We need a bench pillar stand for stereo microscopes, for schools, repair benches and small labs that already own a head and want something solid to put it on. No lighting. Plan on 5,000 a year. Works cost has to land under 70 euros, packed.

It takes the usual head with a 76 mm barrel, up to 3 kg with camera. Keep the pillar at the 32 mm trade size, because customers swap holders between stands, and take standard 95 mm round stage plates. Ordinary 76 x 26 x 1 mm glass slides must stay put on the stage. The user should be able to shift the head at least 100 mm in height and swing it 45 degrees aside on a level bench without the stand tipping, all without tools. On top of that we want at least 40 mm of focus travel, at 20 to 35 mm per knob turn, worked by either hand. The head must not sink when you let go, whether it weighs 1 kg or 3. The head's axis should be square to the stage within half a degree, with nothing for the user to adjust. The stage plate must lift out by hand for washing, and everything gets wiped with 70% alcohol. Rooms run from 5 to 40 °C.

With the head over the stage it should take no more than 230 x 310 mm of bench, knobs included, and weigh under 4 kg so a teacher can carry it. We do machining and assembly ourselves. Around us are the usual suppliers: sheet metal and welding shops, foundries of all kinds, plastics and rubber moulders, extruders, gear cutters, spring makers, platers and painters, and the hardware catalogues.

# The design

**What a 3 kg head does to the stand**

The head weighs 30 N. I put its axis 159 mm in front of the pillar axis, so the pillar carries 30 x 0.159 = 4.8 N m. The arm and slide that move with the head add about 5 N, so the focus drive has to hold 35 N. The other case is the head swung 45 degrees aside. It then stands 159 x sin 45 = 112 mm off the centre line, almost at the edge of even a 230 mm wide base.

**Keeping it upright under 4 kg**

The base is 200 x 255 mm, with feet at 85 mm either side of centre and 105 mm front and back. With the head over the stage, its axis is 49 mm inside the front feet. Swung 45 degrees, it overhangs the side feet by 27 mm, a tipping moment of 3 x 27.4 = 82 kg mm.

The pillar answers that. As a solid steel bar, 31.93 mm across and 253 mm long, it weighs 1.5 kg and gives 1.53 x 85 = 130 kg mm by itself. A tube with a 3 mm wall would be strong enough, since bending stress in the bar is only 1.5 MPa. But it would give about 46 kg mm and leave the rest to the base.

A steel plate base is the simple alternative. To hold a 4.5 mm stage recess with a further 1.5 mm dip it needs about 8 mm of thickness, which is 2.8 kg even with the stage opening cut out. With the pillar that is 4.3 kg before the holder, over the limit. So the base is a ribbed aluminium die casting, 21 mm high with 3 mm walls.

**Two movements: a coarse one on the pillar, a fine one on a slide**

A rack cut into the pillar would give height and focus in one. It would also fix the direction of the arm, so no swing, and spoil the pillar for other holders. Instead, a block clamps anywhere on the plain pillar and carries a short slide for focusing.

The block is 100 mm tall and has 122 mm of height travel with its whole bore on the pillar. A knob at the back drives an M8 brass stud against the pillar and seats it on two ribs in the front of the bore. At 2 N m the stud pushes with about 2 / (0.2 x 0.008) = 1,250 N. With friction of 0.15 on both sides that holds 375 N, against some 40 N of head and holder. Brass spares the chrome.

A 21 mm collar at the pillar's foot ends the way down. With the focus at its lowest, the slide then stops 12 mm above the base. Without the collar it would hit.

The head must be held while the clamp is loosened, or it slides down to the collar. So the collar has a brass thumb screw, by which it can first be set close under the block. At 0.15 N m from the fingers the screw pushes with about 0.15 / (0.2 x 0.004) = 190 N, and the collar holds 190 x 0.15 x 2 = 57 N against the same 40 N. That is little in hand for a head that drops, so it has to be tested. The screw belongs at the back, where the rack can't meet it.

**A pinion small enough to hold by friction**

One turn should give 20 to 35 mm. Seventeen teeth of module 0.5 have a pitch radius of 4.25 mm and give 26.7 mm. The pinion's tips are 9.5 mm across, so the teeth are cut straight into the shaft and pass through its 10 mm bushes.

The load turns the pinion back with 35 x 4.25 = 0.15 N m. A counterspring could carry it, but one set for 3 kg would push a 1 kg head up with 20 N, so it would need a brake anyway. I use only the brake. A coil spring in the right knob, squeezed 4 mm at 15.5 N/mm, presses two nylon washers against the block with 62 N. At a friction of 0.2 and a mean radius of 7.6 mm, two faces give 0.19 N m. Turning one knob against the other changes the drag, up to 0.26 N m.

The left knob is tight on the shaft's shoulder. The right one is held by the nylon ring of its lock nut, so it can be set and still drives.

**A dovetail instead of rolling guides**

Ball or roller rails would run more lightly, but they cost more and the drive needs friction anyway. The cost aim settles it: a 60 degree dovetail, milled in the block and on the slide, with a brass gib and four set screws to take up play. The slide is 74 mm long and at least 61 mm of it stays in the guideway. A screw head in a 53.5 mm slot ends the stroke after 48 mm.

**An arm that is square when it is bolted on**

The ring arm hangs on one 8 mm cross bolt through a lug on the slide, and a milled heel at its foot bears on the slide's face 45 mm lower. The head's weight acts 85 mm in front of the bolt and presses the heel home with 30 x 85 / 45 = 57 N. Lifting the stand by its ring pulls the other way, with about 33 x 85 / 45 = 62 N. Against that the tight bolt alone could let the arm tilt by about a degree, until the back wall met the slide. So an M3 screw through the heel holds it home, at 0.6 N m with about 0.6 / (0.2 x 0.003) = 1,000 N. It sits in the front end of the lower rack screw's hole and stops 1.6 mm short of that screw. There is nothing to adjust. The ring is bored 76.1 mm on three pads, and a thumb screw pushes the barrel against two of them.

**A stage that opens with one finger**

The plate lies flush in a 95.6 mm recess. The ledge under its front edge dips by 1.5 mm. Press there and the plate tips 7.3 degrees about the ends of the dip, and its back edge rises 10 mm to be gripped. Its rim is drafted 8 degrees toward both faces so that it clears the wall as it tips. Two swivelling leaf-spring clips hold slides with about 1 N each.

**Processes at 5,000 a year**

- Base, block and arm are die cast in A380, then milled, bored and powder coated. Bores, guideway and heel must be masked, since a usual coat of 0.06 mm or more a face would jam the bores, wear off in the guideway and tilt the arm at its heel. The warning is lasered on the coated block. Cut from solid, the block alone would start as a 1.2 kg billet. Casting asks for draft, even walls, and stock on the fits.
- The slide is sawn from an extrusion whose section includes the lug.
- Pillar, pinion shaft, collar, stud, clip posts and clip screws are turned. The shaft is then milled, hobbed and ground; the pillar is ground and chromed.
- Knobs, caps and stage plate are moulded. One focus knob serves both sides and is moulded round its nut.
- Rack and gib come from brass strip. Clip blades and the thrust washers behind the knobs are stamped from stainless strip, the drag spring is coiled, and the arm bolt is cold headed.
- Feet, bushes, nylon washers, E-clips, thumb screws, nuts and other screws are catalogue parts.

**Order of assembly**

The feet go on the base, then the pillar is bolted from below and the collar slipped on. The bushes are pressed into the block, and the slide with its rack goes in from above, then the gib. With the slide drawn up, the shaft passes through with its left knob already tight. The slide runs into mesh and the stop screw goes in. The right washers, spring and knob follow, then the arm with its cross bolt and heel screw, and the clamp knob. The holder slides onto the pillar, and cap, plate and clips finish it.

**Check against the brief**

- 76 mm head, 32 mm pillar, 95 mm plate: met, with 0.1 mm, 0.07 mm (before chrome) and 0.6 mm of play.
- Height 100 mm: met, 122 mm. Focus 40 mm: met, 48 mm. Per turn: met, 26.7 mm.
- Swing 45 degrees without tipping: met for a head balanced on the ring's axis, 130 against 82 kg mm from the pillar alone. The difference covers 3 kg lying 16 mm further out to the side. For a head and camera beyond that, the sum has to be done with the weight of base and holder.
- No sinking: to be tested. 0.19 against 0.15 N m depends on the nylon's friction, with adjustment in hand.
- Either hand: to be tested. Raising 3 kg takes an estimated 0.45 N m, and the right nut's ring holds 0.6.
- Square within half a degree: to be tested on assembled stands. When the stand is lifted by its ring, the heel screw holds 1,000 N against 62.
- Slides held, plate out by hand: to be tested. The plate's rim clears the recess by only about 0.1 mm as it tips.
- No tools for height, swing and head lock: to be tested. All three have hand knobs, but the clamp knob must hold its stud's plain round head at 2 N m, and the collar must catch a 3 kg head. A smooth head can spin in ABS, so the stud needs a knurl or flats there, which aren't in the model yet.
- Bench space: met, 200 x 279 mm. Mass: met, about 3.3 kg.
- Alcohol and 5 to 40 °C: to be tested, above all the ABS moulded round metal.
- 70 euros: not costed. Parts, tooling, our own work and packing have to be added up before release. Castings, one knob for both sides, the plain dovetail and catalogue hardware help to keep the cost down.

One weak spot remains. The swing has no stop: beyond about 70 degrees a 3 kg head leaves little margin, and behind the base it tips the stand. A stop for every height would spoil the plain pillar for swapping holders. So a warning is lasered through the block's black coat, where alcohol can't wipe it off, and repeated in the instructions. It tells the user to swing the head no further than 45 degrees either way. But a warning doesn't keep the stand from tipping, so this stays open: we must ask the buyer whether it will do for schools, or whether they want a stop even at the cost of the plain pillar.

design.py (build123d, millimetres) builds the pieces and their assembly, and ends with product, the parts list, where each made piece names the folder of its shop programs. Its other words: bodies: what moves as one, the first standing still; joins: how the copies of a body hold; joints: a tree, each at 0 in the pose drawn; after: joints that move first; holds_by: the pair that keeps a setting, or hand, or load; stops: copies that meet at the end of a range; couples: gears, screws, belts and cables; springs: their two ends; order: each copy with the way it comes from, and how far; show: about six seconds of the product at work; comes_out: pulls right out; limbs: a latch, tab or flap that bends as part of its piece; carries: the load of its use; yearly: how many are made in a year; spec: the ratings, loads, sizes and flows of such a product; turn: leaves its place by turning; aside: pushed off its place meanwhile. Part 1 of 2:

FILE: design.py
"""Stereo microscope pillar stand with a 76 mm focus holder."""
from math import acos, cos, degrees, pi, radians, sin, tan

from build123d import *


# Base and stage
BASE_W, BASE_L, BASE_H, BASE_R, BASE_EDGE = 200, 255, 21, 27, 1.5
WALL, RIB, RIB_X, RIB_Z = 3, 2.2, 70, 7  # shell, ribs and the level of the ribs' edges
FOOT_X, FOOT_Y, FOOT_SEAT, FOOT_OUT, FOOT_TAP = 85, 105, 2.8, 3, 8.5  # the feet stand in the corners
PILLAR_Y, REACH = 103, 159
STAGE_Y = PILLAR_Y - REACH
PLATE_D, PLATE_T, RECESS_D = 95, 4.5, 95.6  # trade size of stage plates, flat on both faces
PLATE_DRAFT = 8  # of the rim, from its middle to both faces, so that it clears the recess as the plate tips
GATE_FLAT = 0.3  # on the plate's rim, so that the gate's stub clears the recess
DIP_W, DIP_DEPTH, DIP_ANGLE, TIP_Y = 14.3, 1.5, 74, 35  # a dip in the ledge's front: pressed there, the plate tips up about the dip's ends
OPENING_D, SEAT_DEPTH, SEAT_FLOOR, BOLT_HOLE = 85, 5, 6, 11
FEET = [(x, y) for y in (-FOOT_Y, FOOT_Y) for x in (-FOOT_X, FOOT_X)]
TOP, SEAT_UNDER = FOOT_OUT + BASE_H, BASE_H - SEAT_DEPTH - SEAT_FLOOR
STOCK, LEAD_IN = 0.5, 0.5  # on cast faces that are machined; chamfer of the ring and the bush seats

# Stage clips
CLIPS, CLIP_TURNS = [(-51, 3), (51, 3)], (-66, -108)
BLADE_T, BLADE_R, BLADE_HOLE, BLADE_W, BLADE_TIP_W = 0.61, 5, 3.2, 11, 6
BLADE_FLAT, BLADE_RUN, BLADE_TOE, BLADE_DIP, BLADE_RISE = 7.5, 68, 3.5, 7, 35
BLADE_FREE = 2.5  # degrees more of dip when free
POST_D, POST_H, NECK_D, NECK_H, HEAD_D, HEAD_H = 6, 8, 7, 6, 11, 3
CLIP_HOLE, STEM_D, STEM_L, CLIP_THREAD, CLIP_TAP = 4, 3.95, 17, 5, 6
E_CLIP_D, E_CLIP_W, E_CLIP_Z = 3.2, 0.7, RIB_Z - BASE_H - 0.8  # the groove for an E-clip under the base, with end room for a cast and coated boss

# Pillar
PILLAR_BORE, PILLAR_D, PILLAR_L = 32, 31.93, 253  # trade size 32, with room for the chrome and 0.05 of play
PILLAR_TOP_D, PILLAR_TAPER = 28.4, 5
CAP_BORE, CAP_SEAT, PILLAR_TAP = 26.8, 9, 19  # solid bar, whose weight steadies the stand
COLLAR_D, COLLAR_BORE, COLLAR_H, COLLAR_SCREW_Z = 44, 32.1, 21, 10.5  # the thumb screw's head stays below the collar's top
BEAD, BEAD_Z, SKIRT, FINGER_W, SLIT = 0.4, 5, 7.5, 10, 2  # skirt of the caps and its two snap fingers
GROOVE_PLAY = 0.2  # round the bead of the pillar's cap

# Focus block, from the pillar's axis and its own underside
BLOCK_Z, BLOCK_H, SWING = 120, 100, 9
BLOCK_SIDE = [(14.5, 24.5), (27.5, 11), (28.5, -8), (31.5, -8), (31.5, -40.5), (23.5, -40.5)]
WAY_Y, WAY_HALF, WAY_DEPTH, WAY_ANGLE = -30, 22, 7, 60  # dovetail
WAY_LEAN = 1 / tan(radians(WAY_ANGLE))
GROOVE_HALF, GROOVE_Y = 10.2, -25.6
RAIL_RELIEF = (1.3, 0.6)  # behind and before the guideway's cast floor; it leaves a wall to the shaft's bore
SHAFT_Y, SHAFT_Z = -22.6, 50
BUSH_D, BUSH_L, BRAKE_X, BRAKE_D = 12, 8, 30.5, 22  # reamed H7 for bushes that are sold oversize; the faces for the friction washers
GIB_ROOM, GIB_T, GIB_L, GIB_SEAT_X, GIB_SEAT_D, GIB_SCREWS = 4, 3.6, 90, 22, 4.2, (10, 24, 76, 90)  # a key passes the knob to each screw
GIB_Y = WAY_Y - WAY_DEPTH / 2
STOP_X, STOP_Z, STOP_HEAD, STOP_TAP = 13.8, 60, 5.5, 7
BOSS_D, BOSS_Y = 16, 31

# Slide and drive
SLIDE_W, SLIDE_T, SLIDE_L, SLIDE_Z = 43, 13.5, 74, 33
UP, DOWN = 6, 42  # focus travel
PLAY, NECK_Y = 0.03, -7.5
LUG_Y, LUG_Z = -44, 50
LUG_R, LUG_SLOPE = 7, 12
SLOT_W, SLOT_DEPTH = 6, 3.5  # for the stop screw's head
MODULE, TEETH, BACKLASH, PINION_W = 0.5, 17, 0.04, 20  # the teeth pass through the bushes
PITCH_R, PITCH = MODULE * TEETH / 2, MODULE * pi
RACK_W, RACK_T, RACK_L, RACK_GAPS, RACK_SINK, RACK_SCREWS = 19.05, 5, 71, 45, 9.2, (6, 65)
RACK_SEAT = WAY_Y - (SHAFT_Y - PITCH_R + MODULE - RACK_T)
JOURNAL_D, RUN_OUT_D, JOURNAL_X, FLATS, FLAT_X, THREAD_X, SHAFT_END = 9.97, 7, 20, 8.2, 31, 49.5, 68  # the threads pass the lock nuts' rings at every drag

# Drag. The left knob is tight on the shaft's shoulder; the right one, turned against it, sets a spring that presses both friction washers.
# As drawn 62 N give 0.19 N m on dry nylon, against 0.15 N m from a 3 kg head and the arm; a turn adds 19 N
FRICTION_T, THRUST_D, THRUST_T, THRUST_HOLE = 2, 22, 1.52, (10.1, 8.3, 2)  # the thrust washers turn with the flats
SPRING_D, SPRING_WIRE, SPRING_COILS, SPRING_L, SPRING_FREE = 15, 1.8, 3, 15, 19
SPRING_X, DRAG_GAP, DRAG_PITCH = BRAKE_X + FRICTION_T + THRUST_T, 1.5, 1.25  # the right knob can go in by the gap

# Knobs
KNOB_X, KNOB_L, KNOB_D, KNOB_END_D, FLUTES, FLUTE_R = 32, 39, 51, 46, 18, 2
CAP_D, CAP_RISE = 35.5, 3
CAP_SINK, WELL_D, WELL_Z, WEB, HUB_D = 1.5, 30, 28.5, 2.5, 20
NUT_Z, NUT_H = THREAD_X - KNOB_X, 9.2  # the lock nut moulded into each; its nylon ring holds 0.6 N m or more, so that either knob focuses
KNOB_CAP, PILLAR_CAP = (CAP_D, CAP_SINK, CAP_RISE, WELL_D), (PILLAR_TOP_D, 1.2, 1.5, CAP_BORE)  # diameter, rim, rise, bore
STAR_D, STAR_H, STAR_Y, LOBES = 42, 16, 32, 5
STUD_L, STUD_HEAD_D, STUD_HEAD_H, DOG_D, DOG_L = 24, 11, 5.5, 6, 2.5  # all brass, so that its point spares the chrome

# Ring arm, from the ring's axis and the deck
ARM_Z, ARM_W, ARM_H, ARM_PARTING = 106.5, 59, 23.5, -3
ARM_BACK = REACH + WAY_Y - SLIDE_T
ARM_BOLT = (REACH + WAY_Y + LUG_Y, SLIDE_Z + LUG_Z - ARM_Z)
GUSSET_H, GUSSET_L, POCKET_W, POCKET_L, BACK_WALL = 72.5, 48, 50, 47.5, 5.5
RING_D, RIM_D, RIM_H, RELIEF_D, PAD_ANGLE = 91, 85, 1, 78, 35
RING_BORE = 76.1  # takes the 76 mm stereo head
HEAD_SCREW_Z, CHEEK_X, BULGE_R = -12, 29, 19
BOSS_GAP, BOLT_FIT, SPOT_D = SLIDE_W + 0.2, 8.1, 17  # cheeks and lug are reamed for the bolt
HEEL_H, WALL_Y = 8, ARM_BACK - 0.4  # the bolt and a milled heel set the arm square; above the heel the wall stands clear
HEEL_SCREW_Z, HEEL_WALL, HEEL_HOLE, HEEL_SPOT_D = SLIDE_Z + RACK_SCREWS[0] - ARM_Z, 3.7, 3.6, 7  # a screw in the front end of the lower rack screw's hole holds the heel home
KNURL_D, KNURL_L = 8.2, 5  # the neck of the arm bolt
BOLT_D, BOLT_L, BOLT_THREAD, BOLT_HEAD_D, BOLT_HEAD_H, BOLT_RIM = 8, 67.5, 13, 16, 5, 2.5

UPRIGHT = (Align.CENTER, Align.CENTER, Align.MIN)


def turned(*outline):
    """A round piece from its half section (radius, z)."""
    with BuildPart() as piece:
        with BuildSketch(Plane.XZ):
            Polygon(*outline, align=None)
        revolve(axis=Axis.Z)
    return piece.part


def drilled(d, depth, tap=None, tap_depth=0):
    """A blind hole down from z = 0 with its drill point, and its thread at the major diameter."""
    mouth = [(tap / 2, 0), (tap / 2, -tap_depth), (d / 2, -tap_depth)] if tap else [(d / 2, 0)]
    return turned((0, 0), *mouth, (d / 2, -depth), (0, -depth - 0.3 * d))


def drafted(d, z0, z1, draft, blend=0):
    """A cone of diameter d at z0 that narrows by its draft toward z1, where its edge may be blended."""
    cone = turned((0, z0), (d / 2, z0), (d / 2 - abs(z1 - z0) * tan(radians(draft)), z1), (0, z1))
    return cone.fillet(blend, cone.edges().filter_by_position(Axis.Z, z1 - 0.01, z1 + 0.01)) if blend else cone


def drawn_in(outline, by):
    """An anticlockwise outline with every side moved inward."""
    points = [Vector(p) for p in outline]
    inward = [(b - a).normalized().rotate(Axis.Z, 90) for a, b in zip(points, points[1:] + points[:1])]
    return [p + (m + n) * by / (1 + m.dot(n)) for p, m, n in zip(points, inward[-1:] + inward, inward)]


def base_casting():
    with BuildPart() as base:
        with BuildSketch():
            RectangleRounded(BASE_W, BASE_L, BASE_R)
        extrude(amount=BASE_H, taper=1.5)
        fillet(base.edges().group_by(Axis.Z)[-1], BASE_EDGE)
        with BuildSketch():
            RectangleRounded(BASE_W - 2 * WALL, BASE_L - 2 * WALL, BASE_R - WALL)
        extrude(amount=RIB_Z, taper=2, mode=Mode.SUBTRACT)
        inset = WALL + RIB_Z * tan(radians(2))
        with BuildSketch(Plane.XY.offset(RIB_Z)) as cells:  # between ribs and bosses
            RectangleRounded(BASE_W - 2 * inset, BASE_L - 2 * inset, BASE_R - inset)
            with GridLocations(2 * RIB_X, 0, 2, 1):
                Rectangle(RIB, BASE_L, mode=Mode.SUBTRACT)
            with Locations([(0, y) for y in (-FOOT_Y, STAGE_Y, CLIPS[0][1], FOOT_Y / 2, FOOT_Y)]):
                Rectangle(BASE_W, RIB, mode=Mode.SUBTRACT)
            with Locations([(x, STAGE_Y) for x in (-12, 12)]):
                Rectangle(RIB, BASE_L, align=(Align.CENTER, Align.MIN), mode=Mode.SUBTRACT)
            with Locations((0, PILLAR_Y)):
                Circle(PILLAR_BORE / 2 + 2.7, mode=Mode.SUBTRACT)
            with Locations((0, STAGE_Y)):
                Circle(RECESS_D / 2 + WALL, mode=Mode.SUBTRACT)
            with Locations(FEET + CLIPS):
                Circle(4.5, mode=Mode.SUBTRACT)
            fillet([v for v in cells.vertices() if min(abs(abs(v.X) + BASE_R - BASE_W / 2), abs(abs(v.Y) + BASE_R - BASE_L / 2)) > 0.01], 1.6)
        pockets = extrude(amount=BASE_H - WALL - RIB_Z, taper=2, mode=Mode.PRIVATE)
        add([p.fillet(0.8, p.edges().group_by(Axis.Z)[-1]) for p in pockets.solids()], mode=Mode.SUBTRACT)
        with Locations((0, STAGE_Y)):
            add([drafted(RECESS_D - 2 * STOCK, BASE_H, BASE_H - PLATE_T + STOCK, 4, 1), drafted(RECESS_D, RIB_Z, BASE_H - PLATE_T - WALL, 3, 1),
                 drafted(OPENING_D, RIB_Z, BASE_H, 3)], mode=Mode.SUBTRACT)
        with Locations((0, PILLAR_Y)):
            add([drafted(PILLAR_BORE - 2 * STOCK, BASE_H, BASE_H - SEAT_DEPTH + STOCK, 4, 1), drafted(PILLAR_BORE, RIB_Z, SEAT_UNDER, 5, 1),
                 drafted(BOLT_HOLE + 1.5, RIB_Z, BASE_H, 3)], mode=Mode.SUBTRACT)
    return base.part


def make_base():
    with BuildPart() as base:
        add(base_casting())
        with Locations((0, STAGE_Y, BASE_H)):
            Hole(RECESS_D / 2, PLATE_T)
        with BuildSketch(Plane.XY.offset(BASE_H - PLATE_T)):
            with BuildLine(mode=Mode.PRIVATE) as dip:
                CenterArc((0, STAGE_Y), (RECESS_D - DIP_W) / 2, -90 - DIP_ANGLE / 2, DIP_ANGLE)
            SlotArc(dip.edge(), DIP_W)
        extrude(amount=-DIP_DEPTH, mode=Mode.SUBTRACT)
        with Locations((0, PILLAR_Y, BASE_H)):
            Hole(PILLAR_BORE / 2, SEAT_DEPTH)
        with Locations([(x, y, BASE_H) for x, y in CLIPS]):
            Hole(CLIP_HOLE / 2)
        with Locations([Location((x, y, RIB_Z), (180, 0, 0)) for x, y in FEET]):
            add(drilled(3.3, FOOT_TAP + 2, 4, FOOT_TAP), mode=Mode.SUBTRACT)
    return base.part


def make_stage_plate():
    with BuildPart() as plate:
        add([drafted(PLATE_D, PLATE_T / 2, face, PLATE_DRAFT, 0.5) for face in (0, PLATE_T)])
        with Locations((PLATE_D / 2, 0)):
            Box(2 * GATE_FLAT, PLATE_D, PLATE_T, align=UPRIGHT, mode=Mode.SUBTRACT)
    return plate.part


def make_clip_blade():
    dip, rise, end = radians(BLADE_DIP), radians(BLADE_RISE), BLADE_FLAT + BLADE_RUN + BLADE_TOE
    knee = Vector(BLADE_FLAT, BLADE_T / 2)
    heel = knee + Vector(cos(dip), -sin(dip)) * BLADE_RUN
    with BuildPart() as blade:
        with BuildSketch(Plane.XZ):
            with BuildLine():
                FilletPolyline((-BLADE_W / 2, knee.Y), knee, heel, heel + Vector(cos(rise), sin(rise)) * BLADE_TOE, radius=BLADE_R + BLADE_T / 2)
            trace(line_width=BLADE_T)
        extrude(amount=BLADE_W, both=True)
        with BuildSketch():
            Polygon((0, 0), (end, 0), (end, BLADE_TIP_W / 2), (BLADE_FLAT, BLADE_W / 2), (0, BLADE_W / 2), align=None)
            mirror(about=Plane.XZ)
            Circle(BLADE_W / 2)
            Circle(BLADE_HOLE / 2, mode=Mode.SUBTRACT)
        extrude(amount=2 * POST_H, both=True, mode=Mode.INTERSECT)
    return blade.part


def make_clip_post():
    with BuildPart() as post:
        add(turned((0, -STEM_L), (STEM_D / 2 - 0.4, -STEM_L), (STEM_D / 2, 0.4 - STEM_L), (STEM_D / 2, 0), (POST_D / 2, 0), (POST_D / 2, POST_H), (0, POST_H)))
        with Locations((0, 0, E_CLIP_Z - E_CLIP_W)):
            add(make_ring(E_CLIP_D, POST_D, E_CLIP_W), mode=Mode.SUBTRACT)
        with Locations((0, 0, POST_H)):
            add(drilled(2.5, CLIP_TAP + 1.2, 3, CLIP_TAP), mode=Mode.SUBTRACT)
    return post.part


CLIP_SCREW = [(0, -CLIP_THREAD), (1.1, -CLIP_THREAD), (1.5, 0.4 - CLIP_THREAD), (1.5, -1.1), (1.15, -1.1), (1.15, 0), (NECK_D / 2, 0), (NECK_D / 2, NECK_H),
              (HEAD_D / 2 - 0.4, NECK_H), (HEAD_D / 2, NECK_H + 0.4), (HEAD_D / 2, NECK_H + HEAD_H - 0.4), (HEAD_D / 2 - 0.4, NECK_H + HEAD_H), (0, NECK_H + HEAD_H)]


def make_clip_screw():
    return turned(*CLIP_SCREW)


def make_pillar():
    r = PILLAR_D / 2
    with BuildPart() as pillar:
        add(turned((0, 0), (r - 0.5, 0), (r, 0.5), (r, PILLAR_L - PILLAR_TAPER), (PILLAR_TOP_D / 2, PILLAR_L), (0, PILLAR_L)))
        with Locations(Rot(180, 0, 0)):
            add(drilled(8.5, PILLAR_TAP + 5, 10, PILLAR_TAP), mode=Mode.SUBTRACT)
        with Locations((0, 0, PILLAR_L)):
            Hole(CAP_BORE / 2, CAP_SEAT)
            add(bead(CAP_BORE, GROOVE_PLAY), mode=Mode.SUBTRACT)
    return pillar.part


def bead(d, play=0):
    """The ring by which a cap snaps into a bore of diameter d, below the cap's seat at z = 0."""
    r, ledge = d / 2 + BEAD + play, 0.5 + play - BEAD_Z
    return turned((d / 2 - 1, ledge), (r, ledge), (r, -BEAD_Z - 0.5), (d / 2 - 0.1, -BEAD_Z - 1.5), (d / 2 - 1, -BEAD_Z - 1.5))


def snap_cap(d, rim, rise, bore):
    """A domed cap whose slit skirt snaps into a bore."""
    r = bore / 2 - 0.1
    with BuildPart() as cap:
        with BuildSketch(Plane.XZ):
            with BuildLine():
                Polyline((r - 1.6, rim - 1.5 + rise / 3), (r - 1.3, -SKIRT), (r - 0.2, -SKIRT), (r, 0), (d / 2, 0), (d / 2 - 0.05, rim))
                TangentArc((0, rim + rise), (d / 2 - 0.05, rim), tangent=(1, 0))
                Line((0, rim + rise), (0, rim + rise - 2))
                TangentArc((0, rim + rise - 2), (r - 1.6, rim - 1.5 + rise / 3), tangent=(1, 0))
            make_face()
        revolve(axis=Axis.Z)
        add(bead(bore) & Box(FINGER_W + SLIT, d, 2 * SKIRT, mode=Mode.PRIVATE))
        with BuildSketch():
            with GridLocations(FINGER_W + SLIT, 0, 2, 1):
                Rectangle(SLIT, d + 2)
        extrude(amount=-SKIRT, taper=-1, mode=Mode.SUBTRACT)
    return cap.part


def make_pillar_cap():
    return snap_cap(*PILLAR_CAP)


def make_knob_cap():
    return snap_cap(*KNOB_CAP)


def make_collar():
    with BuildPart() as collar:
        Cylinder(COLLAR_D / 2, COLLAR_H, align=UPRIGHT)
        Hole(COLLAR_BORE / 2)
        chamfer(collar.edges().filter_by(GeomType.CIRCLE), 0.5)
        with BuildSketch(Plane.XZ):
            with Locations((0, COLLAR_SCREW_Z)):
                Circle(4 / 2)
        extrude(amount=-COLLAR_D, mode=Mode.SUBTRACT)  # at the back, clear of the rack
    return collar.part


def dovetail(stock=0):
    """The block's guideway from its far lip round to its near lip, with room for the gib."""
    far, near, lean = WAY_HALF + GIB_ROOM - 1.2 * stock, 1.2 * stock - WAY_HALF, (WAY_DEPTH - stock) * WAY_LEAN
    return [(far - lean - stock * WAY_LEAN, WAY_Y - WAY_DEPTH), (far - stock * WAY_LEAN, WAY_Y - stock),
            (near + stock * WAY_LEAN, WAY_Y - stock), (near + lean + stock * WAY_LEAN, WAY_Y - WAY_DEPTH)]


def block_core():
    """The hollow of the block: it leaves two ribs in front of the pillar and a land behind it"""
    with BuildPart() as core:
        with BuildSketch() as cells:
            Polygon((4, 8), (11, -4), (11, -19), (18.3, -27), (26, -27), (26, -12), (25.3, -6), (24.5, 9.8), (13.8, 20.8), (4, 20.8), align=None)
            with Locations((0, -15)):
                Rectangle(17, 16)
            fillet(cells.vertices(), 2.6)
        extrude(amount=BLOCK_H - 5, taper=1)
        fillet(core.edges().group_by(Axis.Z)[-1], 0.8)
        mirror(about=Plane.YZ)
        add(drafted(PILLAR_BORE - 0.6, 0, BLOCK_H, 0.7))
    return core.part


def block_casting():
    far_lip, far_root, near_root, near_lip = dovetail(STOCK + 0.7)
    rail, floor = BLOCK_SIDE[-1][0], far_root[1]
    behind, before = RAIL_RELIEF
    relief = [(-16, floor), (-18, floor + behind), (-23, floor + behind), (-23, floor - before), (near_root[0] + before * WAY_LEAN, floor - before)]  # thins the plain rail behind its flank
    outline = [*BLOCK_SIDE, (rail, far_lip[1]), far_lip, far_root, (GROOVE_HALF, floor), (GROOVE_HALF, GROOVE_Y), (-GROOVE_HALF, GROOVE_Y),
               (-GROOVE_HALF, floor), *relief, near_lip, (-rail, near_lip[1]), *[(-x, y) for x, y in reversed(BLOCK_SIDE)]]
    with BuildPart() as block:
        for z in (0, BLOCK_H):
            with BuildSketch(Plane.XY.offset(z)):
                Polygon(*drawn_in(outline[::-1], z * tan(radians(0.52))), align=None)
        loft(ruled=True)
        fillet([e for e in block.edges() if e.length > BLOCK_H - 1 and e.center().Y < 0], 0.8)
        fillet([e for e in block.edges() if e.length > BLOCK_H - 1 and e.center().Y > 0], 4)
        with Locations(Location((0, 0, SHAFT_Z), (-90, 0, 0))):
            add(drafted(BOSS_D + 1, 22, BOSS_Y, 3))
            fillet([e for e in block.edges(Select.NEW) if 23 < e.center().Y < 25], 1.5)
            add(drafted(6.2, BOSS_Y, PILLAR_BORE / 2 + 1.5, 2.6), mode=Mode.SUBTRACT)
        add(block_core(), mode=Mode.SUBTRACT)
    return block.part


def make_focus_block():
    with BuildPart() as block:
        add(block_casting())
        Hole(PILLAR_BORE / 2)
        with BuildSketch():
            Polygon(*dovetail(), align=None)
        extrude(amount=BLOCK_H, mode=Mode.SUBTRACT)
        with Locations(Location((0, SHAFT_Y, SHAFT_Z), (0, 90, 0))):
            Hole(BUSH_D / 2)
        with Locations([Location((s * BRAKE_X, SHAFT_Y, SHAFT_Z), (0, s * 90, 0)) for s in (-1, 1)]):
            Cylinder(BRAKE_D / 2, 2, align=UPRIGHT, mode=Mode.SUBTRACT)
            CounterSinkHole(BUSH_D / 2, BUSH_D / 2 + LEAD_IN, 1, 90)
        with Locations([Location((WAY_HALF, GIB_Y, z), (0, 90, 0)) for z in GIB_SCREWS]):
            Cylinder(4 / 2, 12, align=UPRIGHT, mode=Mode.SUBTRACT)
        with Locations(Location((STOP_X, WAY_Y, STOP_Z), (90, 0, 0))):
            add(drilled(2.5, STOP_TAP + 1.5, 3, STOP_TAP), mode=Mode.SUBTRACT)
        with Locations(Location((0, 0, SHAFT_Z), (-90, 0, 0))):
            Cylinder(8 / 2, BOSS_Y, align=UPRIGHT, mode=Mode.SUBTRACT)
    return block.part


GIB = [(x + y * WAY_LEAN, y) for x, y in ((0, -0.1), (0, 0.5 - WAY_DEPTH), (GIB_T, 0.5 - WAY_DEPTH), (GIB_T, -0.1))]


def make_gib():
    with BuildPart() as gib:
        with BuildSketch():
            Polygon(*GIB, align=None)
        extrude(amount=GIB_L / 2, both=True)
        with Locations([Location((GIB_SEAT_X - WAY_HALF, GIB_Y - WAY_Y, z - BLOCK_H / 2), (0, 90, 0)) for z in GIB_SCREWS]):
            Cylinder(GIB_SEAT_D / 2, 2 * GIB_T, align=UPRIGHT, mode=Mode.SUBTRACT)
    return gib.part


def slide_section():
    """The extruded section: a plate with a rising lug for the arm's bolt."""
    with BuildSketch(Plane.YZ) as section:
        Rectangle(SLIDE_T, SLIDE_L, align=(Align.MAX, Align.MIN))
        with Locations((LUG_Y, LUG_Z)):
            Circle(LUG_R)
            Rectangle(-LUG_Y - SLIDE_T / 2, 2 * LUG_R, rotation=-LUG_SLOPE, align=(Align.MIN, Align.CENTER))
    return section.sketch


STOP_REST = STOP_Z - SLIDE_Z
SLOT = (STOP_REST - UP - STOP_HEAD / 2, STOP_REST + DOWN + STOP_HEAD / 2)


def make_slide():
    with BuildPart() as slide:
        extrude(slide_section(), amount=SLIDE_W / 2, both=True)
        with BuildSketch():
            flank = WAY_HALF - PLAY
            Polygon((flank, 0), (flank + NECK_Y * WAY_LEAN, NECK_Y), (flank, NECK_Y), align=None)
            mirror(about=Plane.YZ)
            Rectangle(RACK_W + 0.25, 2 * RACK_SEAT)
        extrude(amount=SLIDE_L, mode=Mode.SUBTRACT)
        with BuildSketch(Plane.XZ):
            with Locations((STOP_X, sum(SLOT) / 2)):
                SlotOverall(SLOT[1] - SLOT[0], SLOT_W, rotation=90)
        extrude(amount=SLOT_DEPTH, mode=Mode.SUBTRACT)
        with BuildSketch(Plane.XZ):
            with Locations((STOP_X, STOP_REST)):
                Circle(SLOT_W / 2)  # the stop screw goes in here
            with Locations([(0, z) for z in RACK_SCREWS]):
                Circle(3 / 2)
        extrude(amount=SLIDE_T, mode=Mode.SUBTRACT)
        with Locations(Location((0, LUG_Y, LUG_Z), (0, 90, 0))):
            Hole(BOLT_FIT / 2)
    return slide.part


def make_rack():
    slope, half = tan(radians(20)), PITCH / 4 + BACKLASH / 2
    with BuildPart() as rack:
        Box(RACK_W, RACK_T, RACK_L, align=(Align.CENTER, Align.MIN, Align.MIN))
        with BuildSketch(Plane.YZ):
            with Locations((RACK_T - MODULE, RACK_L / 2)), GridLocations(0, PITCH, 1, RACK_GAPS):
                root, mouth = half - 1.25 * MODULE * slope, half + MODULE * slope
                Polygon((-1.25 * MODULE, -root), (MODULE, -mouth), (MODULE, mouth), (-1.25 * MODULE, root), align=None)
        extrude(amount=RACK_W, both=True, mode=Mode.SUBTRACT)
        with Locations([Location((0, RACK_T, z), (-90, 0, 0)) for z in RACK_SCREWS]):
            CounterSinkHole(3.4 / 2, RACK_SINK / 2, counter_sink_angle=90)
    return rack.part


def flank_point(r, side):
    """A point of the involute flank of the tooth on +x."""
    def involute(a):
        return tan(a) - a
    base = PITCH_R * cos(radians(20))
    a = (PITCH / 2 - BACKLASH) / (2 * PITCH_R) + involute(radians(20)) - involute(acos(min(base / r, 1)))
    return r * cos(a), side * r * sin(a)


def make_pinion_shaft():
    root, base, tip = PITCH_R - 1.25 * MODULE, PITCH_R * cos(radians(20)), PITCH_R + MODULE
    with BuildSketch() as tooth:
        with BuildLine():
            for side in (-1, 1):
                Line((0, 0), flank_point(base, side))
                ThreePointArc(*[flank_point(r, side) for r in (base, PITCH_R, tip)])
            ThreePointArc(flank_point(tip, -1), (tip, 0), flank_point(tip, 1))
        make_face()
    with BuildPart() as shaft:
        r = JOURNAL_D / 2
        add(turned((0, 0), (RUN_OUT_D / 2, 0), (RUN_OUT_D / 2, JOURNAL_X), (r - 0.3, JOURNAL_X), (r, JOURNAL_X + 0.3), (r, THREAD_X - 0.3), (r - 0.3, THREAD_X),
                   (3.1, THREAD_X), (3.1, THREAD_X + 2), (4, THREAD_X + 2), (4, SHAFT_END - 0.9), (3.1, SHAFT_END), (0, SHAFT_END)))
        with BuildSketch(Plane.XY.offset(FLAT_X)):
            with GridLocations(0, FLATS + JOURNAL_D, 1, 2):
                Rectangle(JOURNAL_D, JOURNAL_D)
        extrude(amount=THREAD_X - FLAT_X, mode=Mode.SUBTRACT)
        mirror(about=Plane.XY)
        with BuildSketch():
            Circle(root)
            with PolarLocations(0, TEETH):
                add(tooth.sketch)
        extrude(amount=PINION_W / 2, both=True)
    return shaft.part


def make_thrust_washer():
    with BuildPart() as washer:
        with BuildSketch():
            Circle(THRUST_D / 2)
            RectangleRounded(*THRUST_HOLE, mode=Mode.SUBTRACT)
        extrude(amount=THRUST_T)
    return washer.part


def make_drag_spring():
    return make_ring(SPRING_D - 2 * SPRING_WIRE, SPRING_D, SPRING_L)


HUB_Z, SPRING_SEAT = SPRING_X - KNOB_X, SPRING_X + SPRING_L - KNOB_X - DRAG_GAP
KNOB_LEAN = (KNOB_D - KNOB_END_D) / 2 / KNOB_L


def knob_hollow():
    """The room inside a focus knob on the block's side"""
    r, hub, well, under = KNOB_D / 2 - 3, HUB_D / 2, WELL_D / 2 + 2.2, KNOB_L - CAP_SINK - 2.3
    with BuildPart() as hollow:
        with BuildSketch(Plane.XZ) as section:
            Polygon((0, 0), (r, 0), (r - under * KNOB_LEAN, under + 1.2), (well + 0.2, under), (well - 0.1, WELL_Z - WEB), (hub + 0.3, WELL_Z - WEB), (hub, HUB_Z), (0, HUB_Z), align=None)
            fillet([v for v in section.vertices() if v.X > 0 and v.Y > HUB_Z + 1], 1)
        revolve(axis=Axis.Z)
        add([drafted(SPRING_D + 0.7, HUB_Z, SPRING_SEAT, 0.7), drafted(JOURNAL_D + 0.2, SPRING_SEAT, NUT_Z, 0)])
    return hollow.part


def knob_well(floor):
    """The well for the cap's skirt"""
    return drafted(WELL_D + 0.3, KNOB_L - CAP_SINK, floor, 3)


def knob_windows():
    """Two windows in the well's wall, open toward the block, under whose edges the cap's fingers catch"""
    under, ledge = WELL_Z - WEB - 1, KNOB_L - CAP_SINK - BEAD_Z + 0.55
    with BuildPart() as windows:
        with BuildSketch(Plane.XY.offset(under)):
            Circle(WELL_D / 2 + 4)
            Rectangle(FINGER_W + 2 * SLIT, KNOB_D, mode=Mode.INTERSECT)
        extrude(amount=ledge - under, taper=3)
        add(knob_well(under), mode=Mode.SUBTRACT)
    return windows.part


def make_focus_knob():
    seat = KNOB_L - CAP_SINK
    with BuildPart() as knob:
        add(drafted(KNOB_D, 0, KNOB_L, degrees(KNOB_LEAN)))
        fillet(knob.edges().group_by(Axis.Z)[-1], 3)
        with BuildPart(mode=Mode.PRIVATE) as flute:
            Cylinder(FLUTE_R, KNOB_L, align=UPRIGHT)
            fillet(flute.edges().group_by(Axis.Z)[0], FLUTE_R - 0.1)
        with PolarLocations(KNOB_D / 2 + 0.65, FLUTES), Locations(Location((0, 0, 4), (0, -degrees(KNOB_LEAN), 0))):
            add(flute.part, mode=Mode.SUBTRACT)
        add([knob_hollow(), knob_windows(), knob_well(WELL_Z), drafted(CAP_D + 1, KNOB_L, seat, 2)], mode=Mode.SUBTRACT)
        with Locations((0, 0, NUT_Z)):
            add(make_lock_nut(), mode=Mode.SUBTRACT)
        Hole(9 / 2)
    return knob.part


def star(inset):
    """The clamp knob's lobed body, drawn in by inset."""
    with BuildPart() as body:
        add(drafted(STAR_D - 2 * inset, 0, STAR_H - inset, 1.5))
        with PolarLocations(STAR_D / 2 + 8.5, LOBES, start_angle=180):
            add(drafted(24 + 2 * inset, 0, STAR_H, -1.5), mode=Mode.SUBTRACT)
        fillet([e for e in body.edges() if e.bounding_box().size.Z > 1 and e.geom_type != GeomType.LINE], 5 - inset)
        fillet(body.edges().group_by(Axis.Z)[-1], 2.5 - inset / 2)
    return body.part


STUD_Z = PILLAR_D / 2 + STUD_L - STAR_Y


def make_clamp_knob():
    with BuildPart() as knob:
        add(star(0))
        add(star(3), mode=Mode.SUBTRACT)
        add([drafted(STUD_HEAD_D + 6, STAR_H - 2, STUD_Z - 3, 1.5), drafted(14.5, STUD_Z, 1.5, 1.5)])
        with Locations((0, 0, STUD_Z)):
            add(make_clamp_stud(), mode=Mode.SUBTRACT)
    return knob.part


def make_clamp_stud():
    dog, head = DOG_L - STUD_L, STUD_HEAD_D / 2
    return turned((0, -STUD_L), (DOG_D / 2 - 0.3, -STUD_L), (DOG_D / 2, 0.3 - STUD_L), (DOG_D / 2, dog), (4, dog + 1), (4, -0.5), (4.5, 0), (head, 0), (head, STUD_HEAD_H), (0, STUD_HEAD_H))


def arm_hollows():
    """The rooms between the cheeks, under the deck and in the deck."""
    back = ARM_BACK - BACK_WALL
    front = back - POCKET_L
    with BuildPart() as lower:
        with BuildSketch(Plane.XY.offset(-GUSSET_H)) as plan:
            with Locations((0, back + 1.7)):
                Rectangle(POCKET_W + 1.6, back - 5, align=(Align.CENTER, Align.MAX))
            fillet(plan.vertices(), 3)
        extrude(amount=GUSSET_H - ARM_H, taper=1.4)
    with BuildPart() as under:
        with BuildSketch(Plane.XY.offset(-ARM_H)) as plan:
            with Locations((0, front - 3.5)):
                Rectangle(POCKET_W - 1, front - 30, align=(Align.CENTER, Align.MAX))
            Circle(RIM_D / 2, mode=Mode.SUBTRACT)
            with Locations((0, front + 7)):
                Circle(BULGE_R + 2.5, mode=Mode.SUBTRACT)
            fillet(plan.vertices(), 2)
        extrude(amount=ARM_H - 3.5, taper=2)
        fillet(under.edges().group_by(Axis.Z)[-1], 0.8)
    with BuildPart() as upper:
        with BuildSketch() as plan:
            with Locations((0, back - POCKET_L / 2)):
                Rectangle(POCKET_W, POCKET_L)
            with Locations((0, front + 7)):
                Circle(BULGE_R)
            fillet(plan.vertices().filter_by(lambda v: abs(v.X) > POCKET_W / 2 - 1), 2)
            fillet(plan.vertices().filter_by(lambda v: 15 < abs(v.X) < 20 and v.Y < back - 10), 5)
        extrude(amount=-ARM_H, taper=2)
    return lower.part, under.part, upper.part


def arm_window():
    """The opening for the lug in the back wall"""
    drop = (-LUG_Y - SLIDE_T - BACK_WALL / 2) * tan(radians(LUG_SLOPE))
    with BuildPart() as window:
        with BuildSketch(Plane.XZ.offset(-ARM_BACK)):
            with Locations((0, ARM_BOLT[1] - drop)):
                RectangleRounded(SLIDE_W + 2.5, 2 * LUG_R + 4, 1.5)
        extrude(amount=BACK_WALL + 2, taper=3)
    return window.part


def arm_casting():
    r = RING_D / 2
    lower, under, upper = arm_hollows()
    with BuildPart() as arm:
        with BuildSketch(Plane.XY.offset(ARM_PARTING)) as plan:
            Rectangle(ARM_W, ARM_BACK + 3, align=(Align.CENTER, Align.MIN))
        extrude(amount=-GUSSET_H - ARM_PARTING, taper=0.6)
        extrude(plan.sketch, amount=-ARM_PARTING, taper=3)
        with BuildSketch(Plane.YZ) as side:
            Polygon((0, 0), (0, -ARM_H), (ARM_BACK - GUSSET_L, -ARM_H), (ARM_BACK - 4.5, -GUSSET_H), (ARM_BACK + STOCK, -GUSSET_H),
                    (ARM_BACK + STOCK, HEEL_H - GUSSET_H), (WALL_Y, HEEL_H + 1 - GUSSET_H), (WALL_Y, 0), align=None)
            fillet(side.vertices().filter_by(lambda v: abs(v.X - ARM_BACK + GUSSET_L) < 1), 10)
        extrude(amount=ARM_W, both=True, mode=Mode.INTERSECT)
        fillet(arm.edges().group_by(Axis.Z)[-1].filter_by(Axis.Y), 1.2)
        add([lower, upper, arm_window()], mode=Mode.SUBTRACT)
        fillet(arm.faces().sort_by(Axis.Z)[-1].inner_wires()[0].edges(), 1)
        with Locations([Location((0, *ARM_BOLT), (0, s * 90, 0)) for s in (-1, 1)]):  # bosses that grip the lug, with a lead-in
            add(turned((0, SLIDE_W / 2 - 2 * STOCK), (1.5, SLIDE_W / 2 - 2 * STOCK), (6.5, SLIDE_W / 2 - STOCK / 2), (9, SLIDE_W / 2 + 1), (9.5, POCKET_W / 2 + 1), (0, POCKET_W / 2 + 1)))
        with BuildSketch(Plane.XZ) as section:
            Polygon((0, -ARM_H), (r - 0.4, -ARM_H), (r, ARM_PARTING), (r - 0.15, 0.3), (RIM_D / 2, 0.3), (RIM_D / 2 - 0.3, RIM_H + STOCK), (0, RIM_H + STOCK), align=None)
            fillet(section.vertices().filter_by(lambda v: v.X > r - 1 and v.Y > 0), 2.5)
            fillet(section.vertices().filter_by(lambda v: v.X > 1 and v.Y < 0.1 - ARM_H), 1)
        revolve(axis=Axis.Z)
        add([ring_hollow(), under], mode=Mode.SUBTRACT)
    return arm.part


def ring_hollow():
    """The ring's bore as cast: relieved between three pads."""
    with BuildPart() as hollow:
        with BuildSketch(Plane.XY.offset(RIM_H + STOCK)):
            Circle(RELIEF_D / 2)
            with PolarLocations(RELIEF_D / 2, 3):
                Rectangle(12, RELIEF_D * sin(radians(PAD_ANGLE / 2)), mode=Mode.SUBTRACT)
            Circle(RING_BORE / 2 - 0.2)
        extrude(amount=-ARM_H - RIM_H - STOCK, taper=1.5)
    return hollow.part


def make_ring_arm():
    with BuildPart() as arm:
        add(arm_casting())
        with Locations((0, 0, RIM_H)):
            CounterSinkHole(RING_BORE / 2, RING_BORE / 2 + LEAD_IN, counter_sink_angle=90)
            Cylinder(RING_D / 2, 1, align=UPRIGHT, mode=Mode.SUBTRACT)
        with Locations((0, *ARM_BOLT)):
            Box(BOSS_GAP, 20, 20, mode=Mode.SUBTRACT)
        with Locations((0, ARM_BACK, -GUSSET_H)):
            Box(ARM_W, 2, 4 * HEEL_H, align=(Align.CENTER, Align.MIN, Align.CENTER), mode=Mode.SUBTRACT)
        with Locations(Location((0, ARM_BACK - HEEL_WALL, HEEL_SCREW_Z), (90, 0, 0))):
            Cylinder(HEEL_SPOT_D / 2, 2, align=UPRIGHT, mode=Mode.SUBTRACT)
            Hole(HEEL_HOLE / 2)
        with Locations(Location((0, *ARM_BOLT), (0, 90, 0))):
            Hole(BOLT_FIT / 2)
        with Locations([Location((s * CHEEK_X, *ARM_BOLT), (0, s * 90, 0)) for s in (-1, 1)]):
            Cylinder(SPOT_D / 2, 2, align=UPRIGHT, mode=Mode.SUBTRACT)
        with Locations(Location((0, 0, HEAD_SCREW_Z), (0, 90, 0))):
            Cylinder(4 / 2, RING_D, align=UPRIGHT, mode=Mode.SUBTRACT)
    return arm.part


def make_arm_bolt():
    r = BOLT_D / 2
    with BuildPart() as bolt:
        with BuildSketch(Plane.XZ):
            with BuildLine():
                Polyline((0, BOLT_HEAD_H), (0, -BOLT_L), (r - 0.9, -BOLT_L), (r, 0.9 - BOLT_L), (r, -KNURL_L - 1), (KNURL_D / 2, -KNURL_L), (KNURL_D / 2, 0),
                         (BOLT_HEAD_D / 2, 0), (BOLT_HEAD_D / 2, BOLT_RIM))
                EllipticalCenterArc((0, BOLT_RIM), BOLT_HEAD_D / 2, BOLT_HEAD_H - BOLT_RIM, start_angle=0, arc_size=90)
            make_face()
        revolve(axis=Axis.Z)
    return bolt.part


# Standard parts


def make_ring(bore, outside, thickness):
    return turned((bore / 2, 0), (outside / 2, 0), (outside / 2, thickness), (bore / 2, thickness))


def hexagon(flats, z0, z1):
    with BuildPart() as prism:
        with BuildSketch(Plane.XY.offset(z0)):
            RegularPolygon(flats / 2, 6, major_radius=False)
        extrude(amount=z1 - z0)
    return prism.part


def make_screw(d, length, head, key, top):
    """A screw with a hexagon socket; head is the half section above the shank."""
    return turned((0, -length), (d / 2 - 0.3, -length), (d / 2, 0.3 - length), *head, (0, top)) - hexagon(key, top - 0.7 * key, top)


def make_hex_bolt(d, length, flats, high):
    return turned((0, -length), (d / 2 - 0.6, -length), (d / 2, 0.6 - length), (d / 2, 0), (0, 0)) + hexagon(flats, 0, high)


def make_lock_nut():
    return hexagon(13, 0, 6.8) + turned((0, 6.8), (6.1, 6.8), (6.1, NUT_H - 0.9), (5.2, NUT_H), (0, NUT_H)) - Cylinder(4, NUT_H, align=UPRIGHT)


def make_e_clip():
    return make_ring(E_CLIP_D, 7, 0.6) - Box(7, 2.7, 0.6, align=(Align.MIN, Align.CENTER, Align.MIN))


def make_cap_nut():
    return hexagon(13, 0, 6.4) + Cylinder(6.15, 9.85, align=UPRIGHT) + Pos(0, 0, 9.85) * Sphere(6.15, 0, 90, align=UPRIGHT) - Cylinder(4, 9.6, align=UPRIGHT)


def make_thumb_screw():
    with BuildPart() as screw:
        Cylinder(8, 3.5, align=UPRIGHT)
        chamfer(screw.edges().filter_by(GeomType.CIRCLE), 0.4)
        with PolarLocations(8, 46):
            Box(0.6, 0.6, 3.5, rotation=(0, 0, 45), align=UPRIGHT, mode=Mode.SUBTRACT)
        add(turned((0, -10), (1.6, -10), (2, -9.6), (2, 0), (0, 0)))
    return screw.part


def make_foot_washer():
    return turned((2.15, -FOOT_SEAT), (5.3, -FOOT_SEAT), (5.3, 1 - FOOT_SEAT), (2.15, 1 - FOOT_SEAT))


def make_foot():
    return turned((2.15, 0), (2.15, 1 - FOOT_SEAT), (5.3, 1 - FOOT_SEAT), (5.3, -FOOT_SEAT), (4.5, -FOOT_SEAT), (4.5, -10), (7.6, -10), (8.6, -9), (10, 0))

# Places
HOLDER = Location((0, PILLAR_Y, BLOCK_Z), (0, 0, SWING))
SLIDE = HOLDER * Pos(0, WAY_Y, SLIDE_Z)
ARM = HOLDER * Pos(0, -REACH, ARM_Z)
MESH = degrees((SHAFT_Z - SLIDE_Z - RACK_L / 2) % PITCH / PITCH_R) - 90
SHAFT = HOLDER * Pos(0, SHAFT_Y, SHAFT_Z) * Rot(MESH, 0, 0)
SHAFT_ENDS = [SHAFT * Rot(0, side * 90, 0) for side in (-1, 1)]
KNOB_PLACES = [end * Pos(0, 0, KNOB_X + gap) for end, gap in zip(SHAFT_ENDS, (0, DRAG_GAP))]
CLAMP = HOLDER * Location((0, 0, SHAFT_Z), (-90, 0, 0))
CLIP_PLACES = [Location((x, y, TOP), (0, 0, turn)) for (x, y), turn in zip(CLIPS, CLIP_TURNS)]
FOOT_PLACES = [Pos(x, y, FOOT_OUT + RIB_Z) for x, y in FEET]
PILLAR = Pos(0, PILLAR_Y, TOP - SEAT_DEPTH)
UNDER_PILLAR = Location((0, PILLAR_Y, FOOT_OUT + SEAT_UNDER), (180, 0, 0))
HEAD_SCREW = ARM * Location((RING_D / 2 + 3, 0, HEAD_SCREW_Z), (0, 90, 0))
CHEEKS = [ARM * Location((side * CHEEK_X, *ARM_BOLT), (0, side * 90, 0)) for side in (-1, 1)]

if __name__ == "__main__":
    blade, post, clip_screw = make_clip_blade(), make_clip_post(), make_clip_screw()
    knob, thrust_washer, knob_cap = make_focus_knob(), make_thrust_washer(), make_knob_cap()
    set_screw = make_screw(4, 8, [(2, 0)], 2, 0)
    foot_screw = make_screw(4, 10, [(2, 0), (3.5, 0), (3.5, 4)], 3, 4)
    rack_screw = make_screw(3, 10, [(1.5, -1.86), (3.36, 0)], 2, 0)
    assembly = Compound(children=[
        Pos(0, 0, FOOT_OUT) * make_base(),  # Base-1
        *[place * make_foot() for place in FOOT_PLACES],  # Foot
        *[place * make_foot_washer() for place in FOOT_PLACES],  # Foot washer
        *[place * Location((0, 0, -FOOT_SEAT), (180, 0, 0)) * foot_screw for place in FOOT_PLACES],  # Foot screw
        Pos(0, STAGE_Y, TOP - PLATE_T) * make_stage_plate(),  # Stage plate-1
        *[place * post for place in CLIP_PLACES],  # Clip post
        *[place * Pos(0, 0, POST_H) * blade for place in CLIP_PLACES],  # Clip blade
        *[place * Pos(0, 0, POST_H + BLADE_T) * clip_screw for place in CLIP_PLACES],  # Clip screw
        *[place * Pos(0, 0, E_CLIP_Z - E_CLIP_W) * make_e_clip() for place in CLIP_PLACES],  # E-clip
        PILLAR * make_pillar(),  # Pillar-1
        PILLAR * Pos(0, 0, PILLAR_L) * make_pillar_cap(),  # Pillar cap-1
        UNDER_PILLAR * make_ring(10.5, 20, 2),  # Pillar washer-1
        UNDER_PILLAR * Pos(0, 0, 2) * make_ring(10.2, 18.1, 2.2),  # Lock washer-1
        UNDER_PILLAR * Pos(0, 0, 4.2) * make_hex_bolt(10, 25, 16, 6.4),  # Pillar bolt-1
        Pos(0, PILLAR_Y, TOP) * make_collar(),  # Collar-1
        Location((0, PILLAR_Y + PILLAR_D / 2 + 10, TOP + COLLAR_SCREW_Z), (-90, 0, 0)) * make_thumb_screw(),  # Collar screw-1
        HOLDER * make_focus_block(),  # Focus block-1
        CLAMP * Pos(0, 0, STAR_Y + STUD_Z) * make_clamp_stud(),  # Clamp stud-1
        CLAMP * Pos(0, 0, STAR_Y) * make_clamp_knob(),  # Clamp knob-1
        HOLDER * Pos(WAY_HALF, WAY_Y, BLOCK_H / 2) * make_gib(),  # Gib-1
        *[HOLDER * Location((GIB_SEAT_X + 8, GIB_Y, z), (0, 90, 0)) * set_screw for z in GIB_SCREWS],  # Gib screw, thread lock
        HOLDER * Location((STOP_X, WAY_Y, STOP_Z), (90, 0, 0)) * make_screw(3, 6, [(1.5, 0), (STOP_HEAD / 2, 0), (STOP_HEAD / 2, 3)], 2.5, 3),  # Stop screw-1
        SLIDE * make_slide(),  # Slide-1
        SLIDE * Pos(0, -RACK_SEAT, 0) * make_rack(),  # Rack-1
        *[SLIDE * Location((0, RACK_T - RACK_SEAT - RACK_SINK / 2 + 3.36, z), (-90, 0, 0)) * rack_screw for z in RACK_SCREWS],  # Rack screw
        SHAFT_ENDS[1] * make_pinion_shaft(),  # Pinion shaft-1
        *[end * Pos(0, 0, BRAKE_X - LEAD_IN - BUSH_L) * make_ring(10, BUSH_D, BUSH_L) for end in SHAFT_ENDS],  # Bush
        *[end * Pos(0, 0, BRAKE_X) * make_ring(10.5, 20, FRICTION_T) for end in SHAFT_ENDS],  # Friction washer
        *[end * Pos(0, 0, BRAKE_X + FRICTION_T) * thrust_washer for end in SHAFT_ENDS],  # Thrust washer
        SHAFT_ENDS[1] * Pos(0, 0, SPRING_X) * make_drag_spring(),  # Drag spring-1
        *[place * knob for place in KNOB_PLACES],  # Focus knob
        *[place * Pos(0, 0, NUT_Z) * make_lock_nut() for place in KNOB_PLACES],  # Knob nut
        *[place * Pos(0, 0, KNOB_L - CAP_SINK) * knob_cap for place in KNOB_PLACES],  # Knob cap
        ARM * make_ring_arm(),  # Ring arm-1
        CHEEKS[0] * make_arm_bolt(),  # Arm bolt-1
        CHEEKS[1] * make_ring(8.4, 16, 1.6),  # Arm washer-1
        CHEEKS[1] * Pos(0, 0, 1.6) * make_cap_nut(),  # Arm nut-1
        ARM * Location((0, ARM_BACK - HEEL_WALL, HEEL_SCREW_Z), (90, 0, 0)) * make_screw(3, 8, [(1.5, 0), (2.75, 0), (2.75, 3)], 2.5, 3),  # Heel screw-1
        HEAD_SCREW * make_thumb_screw(),  # Head screw-1
    ])


def at(place, x=0, y=0, z=0):
    return list((place * Pos(x, y, z)).position)


def copies(count, *names):
    return [f"{name}-{i + 1}" for name in names for i in range(count)]


def both(*names):
    return copies(2, *names)


def made(folder, material, finish, **more):
    return {"folder": folder, "material": material, "finish": finish, **more}


def thread(male, d, pitch, start, end):
    return {"male": male, "d": d, "pitch": pitch, "from": [0, 0, start], "to": [0, 0, end]}


def act(name, joint, grip, place, by, curve, hold="Base-1"):
    return {"act": name, "joint": joint, "from": curve[0][0], "to": curve[-1][0], "grip": grip, "at": place, "hold": hold, "by": by, "curve": curve, "source": "worked"}


RIGHT, BACK, ABOVE = (list(way) for way in (Plane(HOLDER).x_dir, Plane(HOLDER).y_dir, Plane(HOLDER).z_dir))
LEFT, FRONT, BELOW = ([-v for v in way] for way in (RIGHT, BACK, ABOVE))
BLACK_METAL, BLACK_PLASTIC = "#202022 paint", "#1c1c1e plastic"  # powder coat; moulded in colour
GIB_SCREW = "Gib screw, thread lock"
FOOT = "rubber foot 20 x 10, screw hole M4, 9 kg"
FEED = -PITCH_R * pi / 180  # mm of lift a degree
FOCUS = [UP / FEED, -DOWN / FEED]
LOWEST = TOP + COLLAR_H - BLOCK_Z
HIGHEST = TOP - SEAT_DEPTH + PILLAR_L - PILLAR_TAPER - BLOCK_Z - BLOCK_H
ASIDE = {"left clip": -60, "right clip": 55}
STAR, STAR_BY = at(CLAMP, z=STAR_Y + STAR_H / 2), [["Clamp stud-1", "Focus block-1"], ["Clamp stud-1", "Pillar-1"]]
GIB_COPIES = copies(len(GIB_SCREWS), GIB_SCREW)
TIGHTEST, TIPPED = -360 * DRAG_GAP / DRAG_PITCH, 7.3
KNOB_GRIP = ((KNOB_D + KNOB_END_D) / 4, 0, KNOB_L / 2)
ON_PILLAR = [["Focus block-1", "Pillar-1"]]

product = {
    "name": "Stereo microscope pillar stand with 76 mm focus holder",
    "yearly": 5000,
    "pieces": {
        "Base": made("base", "aluminium A380", BLACK_METAL),
        "Stage plate": made("stage_plate", "ABS", BLACK_PLASTIC),
        "Clip blade": made("clip_blade", "stainless spring steel 301", "stainless steel", flexible=True),
        "Clip post": made("clip_post", "brass C360", "nickel", threads=[thread(False, 3, 0.5, POST_H, POST_H - CLIP_TAP)]),
        "Clip screw": made("clip_screw", "brass C360", "nickel", threads=[thread(True, 3, 0.5, 0, -CLIP_THREAD)]),
        "Pillar": made("pillar", "steel C45", "chrome", threads=[thread(False, 10, 1.5, 0, PILLAR_TAP)]),
        "Pillar cap": made("pillar_cap", "PP", BLACK_PLASTIC),
        "Collar": made("collar", "aluminium 6061-T6", "black anodised"),
        "Focus block": made("focus_block", "aluminium A380", BLACK_METAL),
        "Clamp stud": made("clamp_stud", "brass C360", "brass", threads=[thread(True, 8, 1.25, DOG_L + 1 - STUD_L, -4)]),
        "Clamp knob": made("clamp_knob", "ABS", BLACK_PLASTIC),
        "Gib": made("gib", "brass C360", "#303030 black oxide"),
        "Slide": made("slide", "aluminium 6061-T6", "black anodised"),
        "Rack": made("rack", "brass C360", "brass"),
        "Pinion shaft": made("pinion_shaft", "free-cutting steel 11SMnPb30", "blackened steel",
                             threads=[thread(True, 8, DRAG_PITCH, side * (THREAD_X + 2), side * SHAFT_END) for side in (-1, 1)]),
        "Thrust washer": made("thrust_washer", "stainless steel 304", "stainless steel"),
        "Drag spring": made("drag_spring", "spring steel", "blackened steel"),
        "Focus knob": made("focus_knob", "ABS", BLACK_PLASTIC),
        "Knob cap": made("knob_cap", "PP", BLACK_PLASTIC),
        "Ring arm": made("ring_arm", "aluminium A380", BLACK_METAL),
        "Arm bolt": made("arm_bolt", "cold-heading steel C10C", "chrome", threads=[thread(True, BOLT_D, 1.25, BOLT_THREAD - BOLT_L, -BOLT_L)]),
        "Foot": {"bought": FOOT, "material": "rubber", "finish": "black rubber", "grams": 2.8},
        "Foot washer": {"bought": FOOT, "material": "zinc steel", "finish": "zinc steel", "grams": 0.6},
        "Foot screw": {"bought": "ISO4762 M4x10"},
        "Pillar washer": {"bought": "ISO7089 M10"},
        "Lock washer": {"bought": "spring lock washer M10, DIN 127 B, 10.2 x 18.1 x 2.2", "material": "zinc steel", "finish": "zinc steel", "grams": 2.6},
        "Pillar bolt": {"bought": "ISO4017 M10x25"},
        "Collar screw": {"bought": "knurled thumb screw M4 x 10, low, head 16 x 3.5, brass", "material": "brass C360", "finish": "brass", "grams": 6.8,
                         "threads": [thread(True, 4, 0.7, 0, -10)]},  # brass spares the chrome
        GIB_SCREW: {"bought": "ISO4026 M4x8", "finish": "blackened steel"},
        "Stop screw": {"bought": "ISO4762 M3x6"},
        "Rack screw": {"bought": "ISO10642 M3x10"},
        "Bush": {"bought": "wrapped composite bush 10 x 12 x 8, ISO 3547", "material": "steel, lined with bronze and PTFE", "finish": "tin", "grams": 2},
        "Friction washer": {"bought": "plastic washer M10, 10.5 x 20 x 2, nylon", "material": "pa66", "finish": "white nylon", "grams": 0.5},
        "Knob nut": {"bought": "ISO7040 M8"},
        "E-clip": {"bought": "DIN6799 3.2"},
        "Arm washer": {"bought": "ISO7089 M8"},
        "Arm nut": {"bought": "DIN1587 M8", "finish": "chrome"},
        "Heel screw": {"bought": "ISO4762 M3x8"},
        "Head screw": {"bought": "knurled thumb screw M4 x 10, low, head 16 x 3.5", "material": "stainless steel 303", "finish": "stainless steel", "grams": 6.1,
                       "threads": [thread(True, 4, 0.7, 0, -10)]},
    },
    "bodies": {
        "frame": ["Base-1"],
        "holder": ["Focus block-1", "Gib-1", *GIB_COPIES, "Stop screw-1", *both("Bush")],
        "clamp knob": ["Clamp knob-1", "Clamp stud-1"],
        "knobs": ["Pinion shaft-1", *both("Friction washer", "Thrust washer"), "Drag spring-1", "Focus knob-1", "Knob nut-1", "Knob cap-1"],
        "drag knob": ["Focus knob-2", "Knob nut-2", "Knob cap-2"],
        "arm": ["Slide-1", "Rack-1", *both("Rack screw"), "Ring arm-1", "Arm bolt-1", "Arm washer-1", "Arm nut-1", "Heel screw-1"],
        "head screw": ["Head screw-1"],
        "left clip": ["Clip post-1", "Clip blade-1", "Clip screw-1", "E-clip-1"],
        "right clip": ["Clip post-2", "Clip blade-2", "Clip screw-2", "E-clip-2"],
        "plate": ["Stage plate-1"],
    },
    "joins": [["Pillar cap-1", "Pillar-1", "snap"], ["Clamp knob-1", "Clamp stud-1", "overmould"],
              *[[screw, "Focus block-1", "glue"] for screw in GIB_COPIES],  # thread lock
              ["Arm bolt-1", "Ring arm-1", "press"],  # its knurled neck keeps it from turning
              *[[bush, "Focus block-1", "press"] for bush in both("Bush")],
              *[[knob, nut, "overmould"] for knob, nut in zip(both("Focus knob"), both("Knob nut"))],
              *[[cap, knob, "snap"] for cap, knob in zip(both("Knob cap"), both("Focus knob"))]],
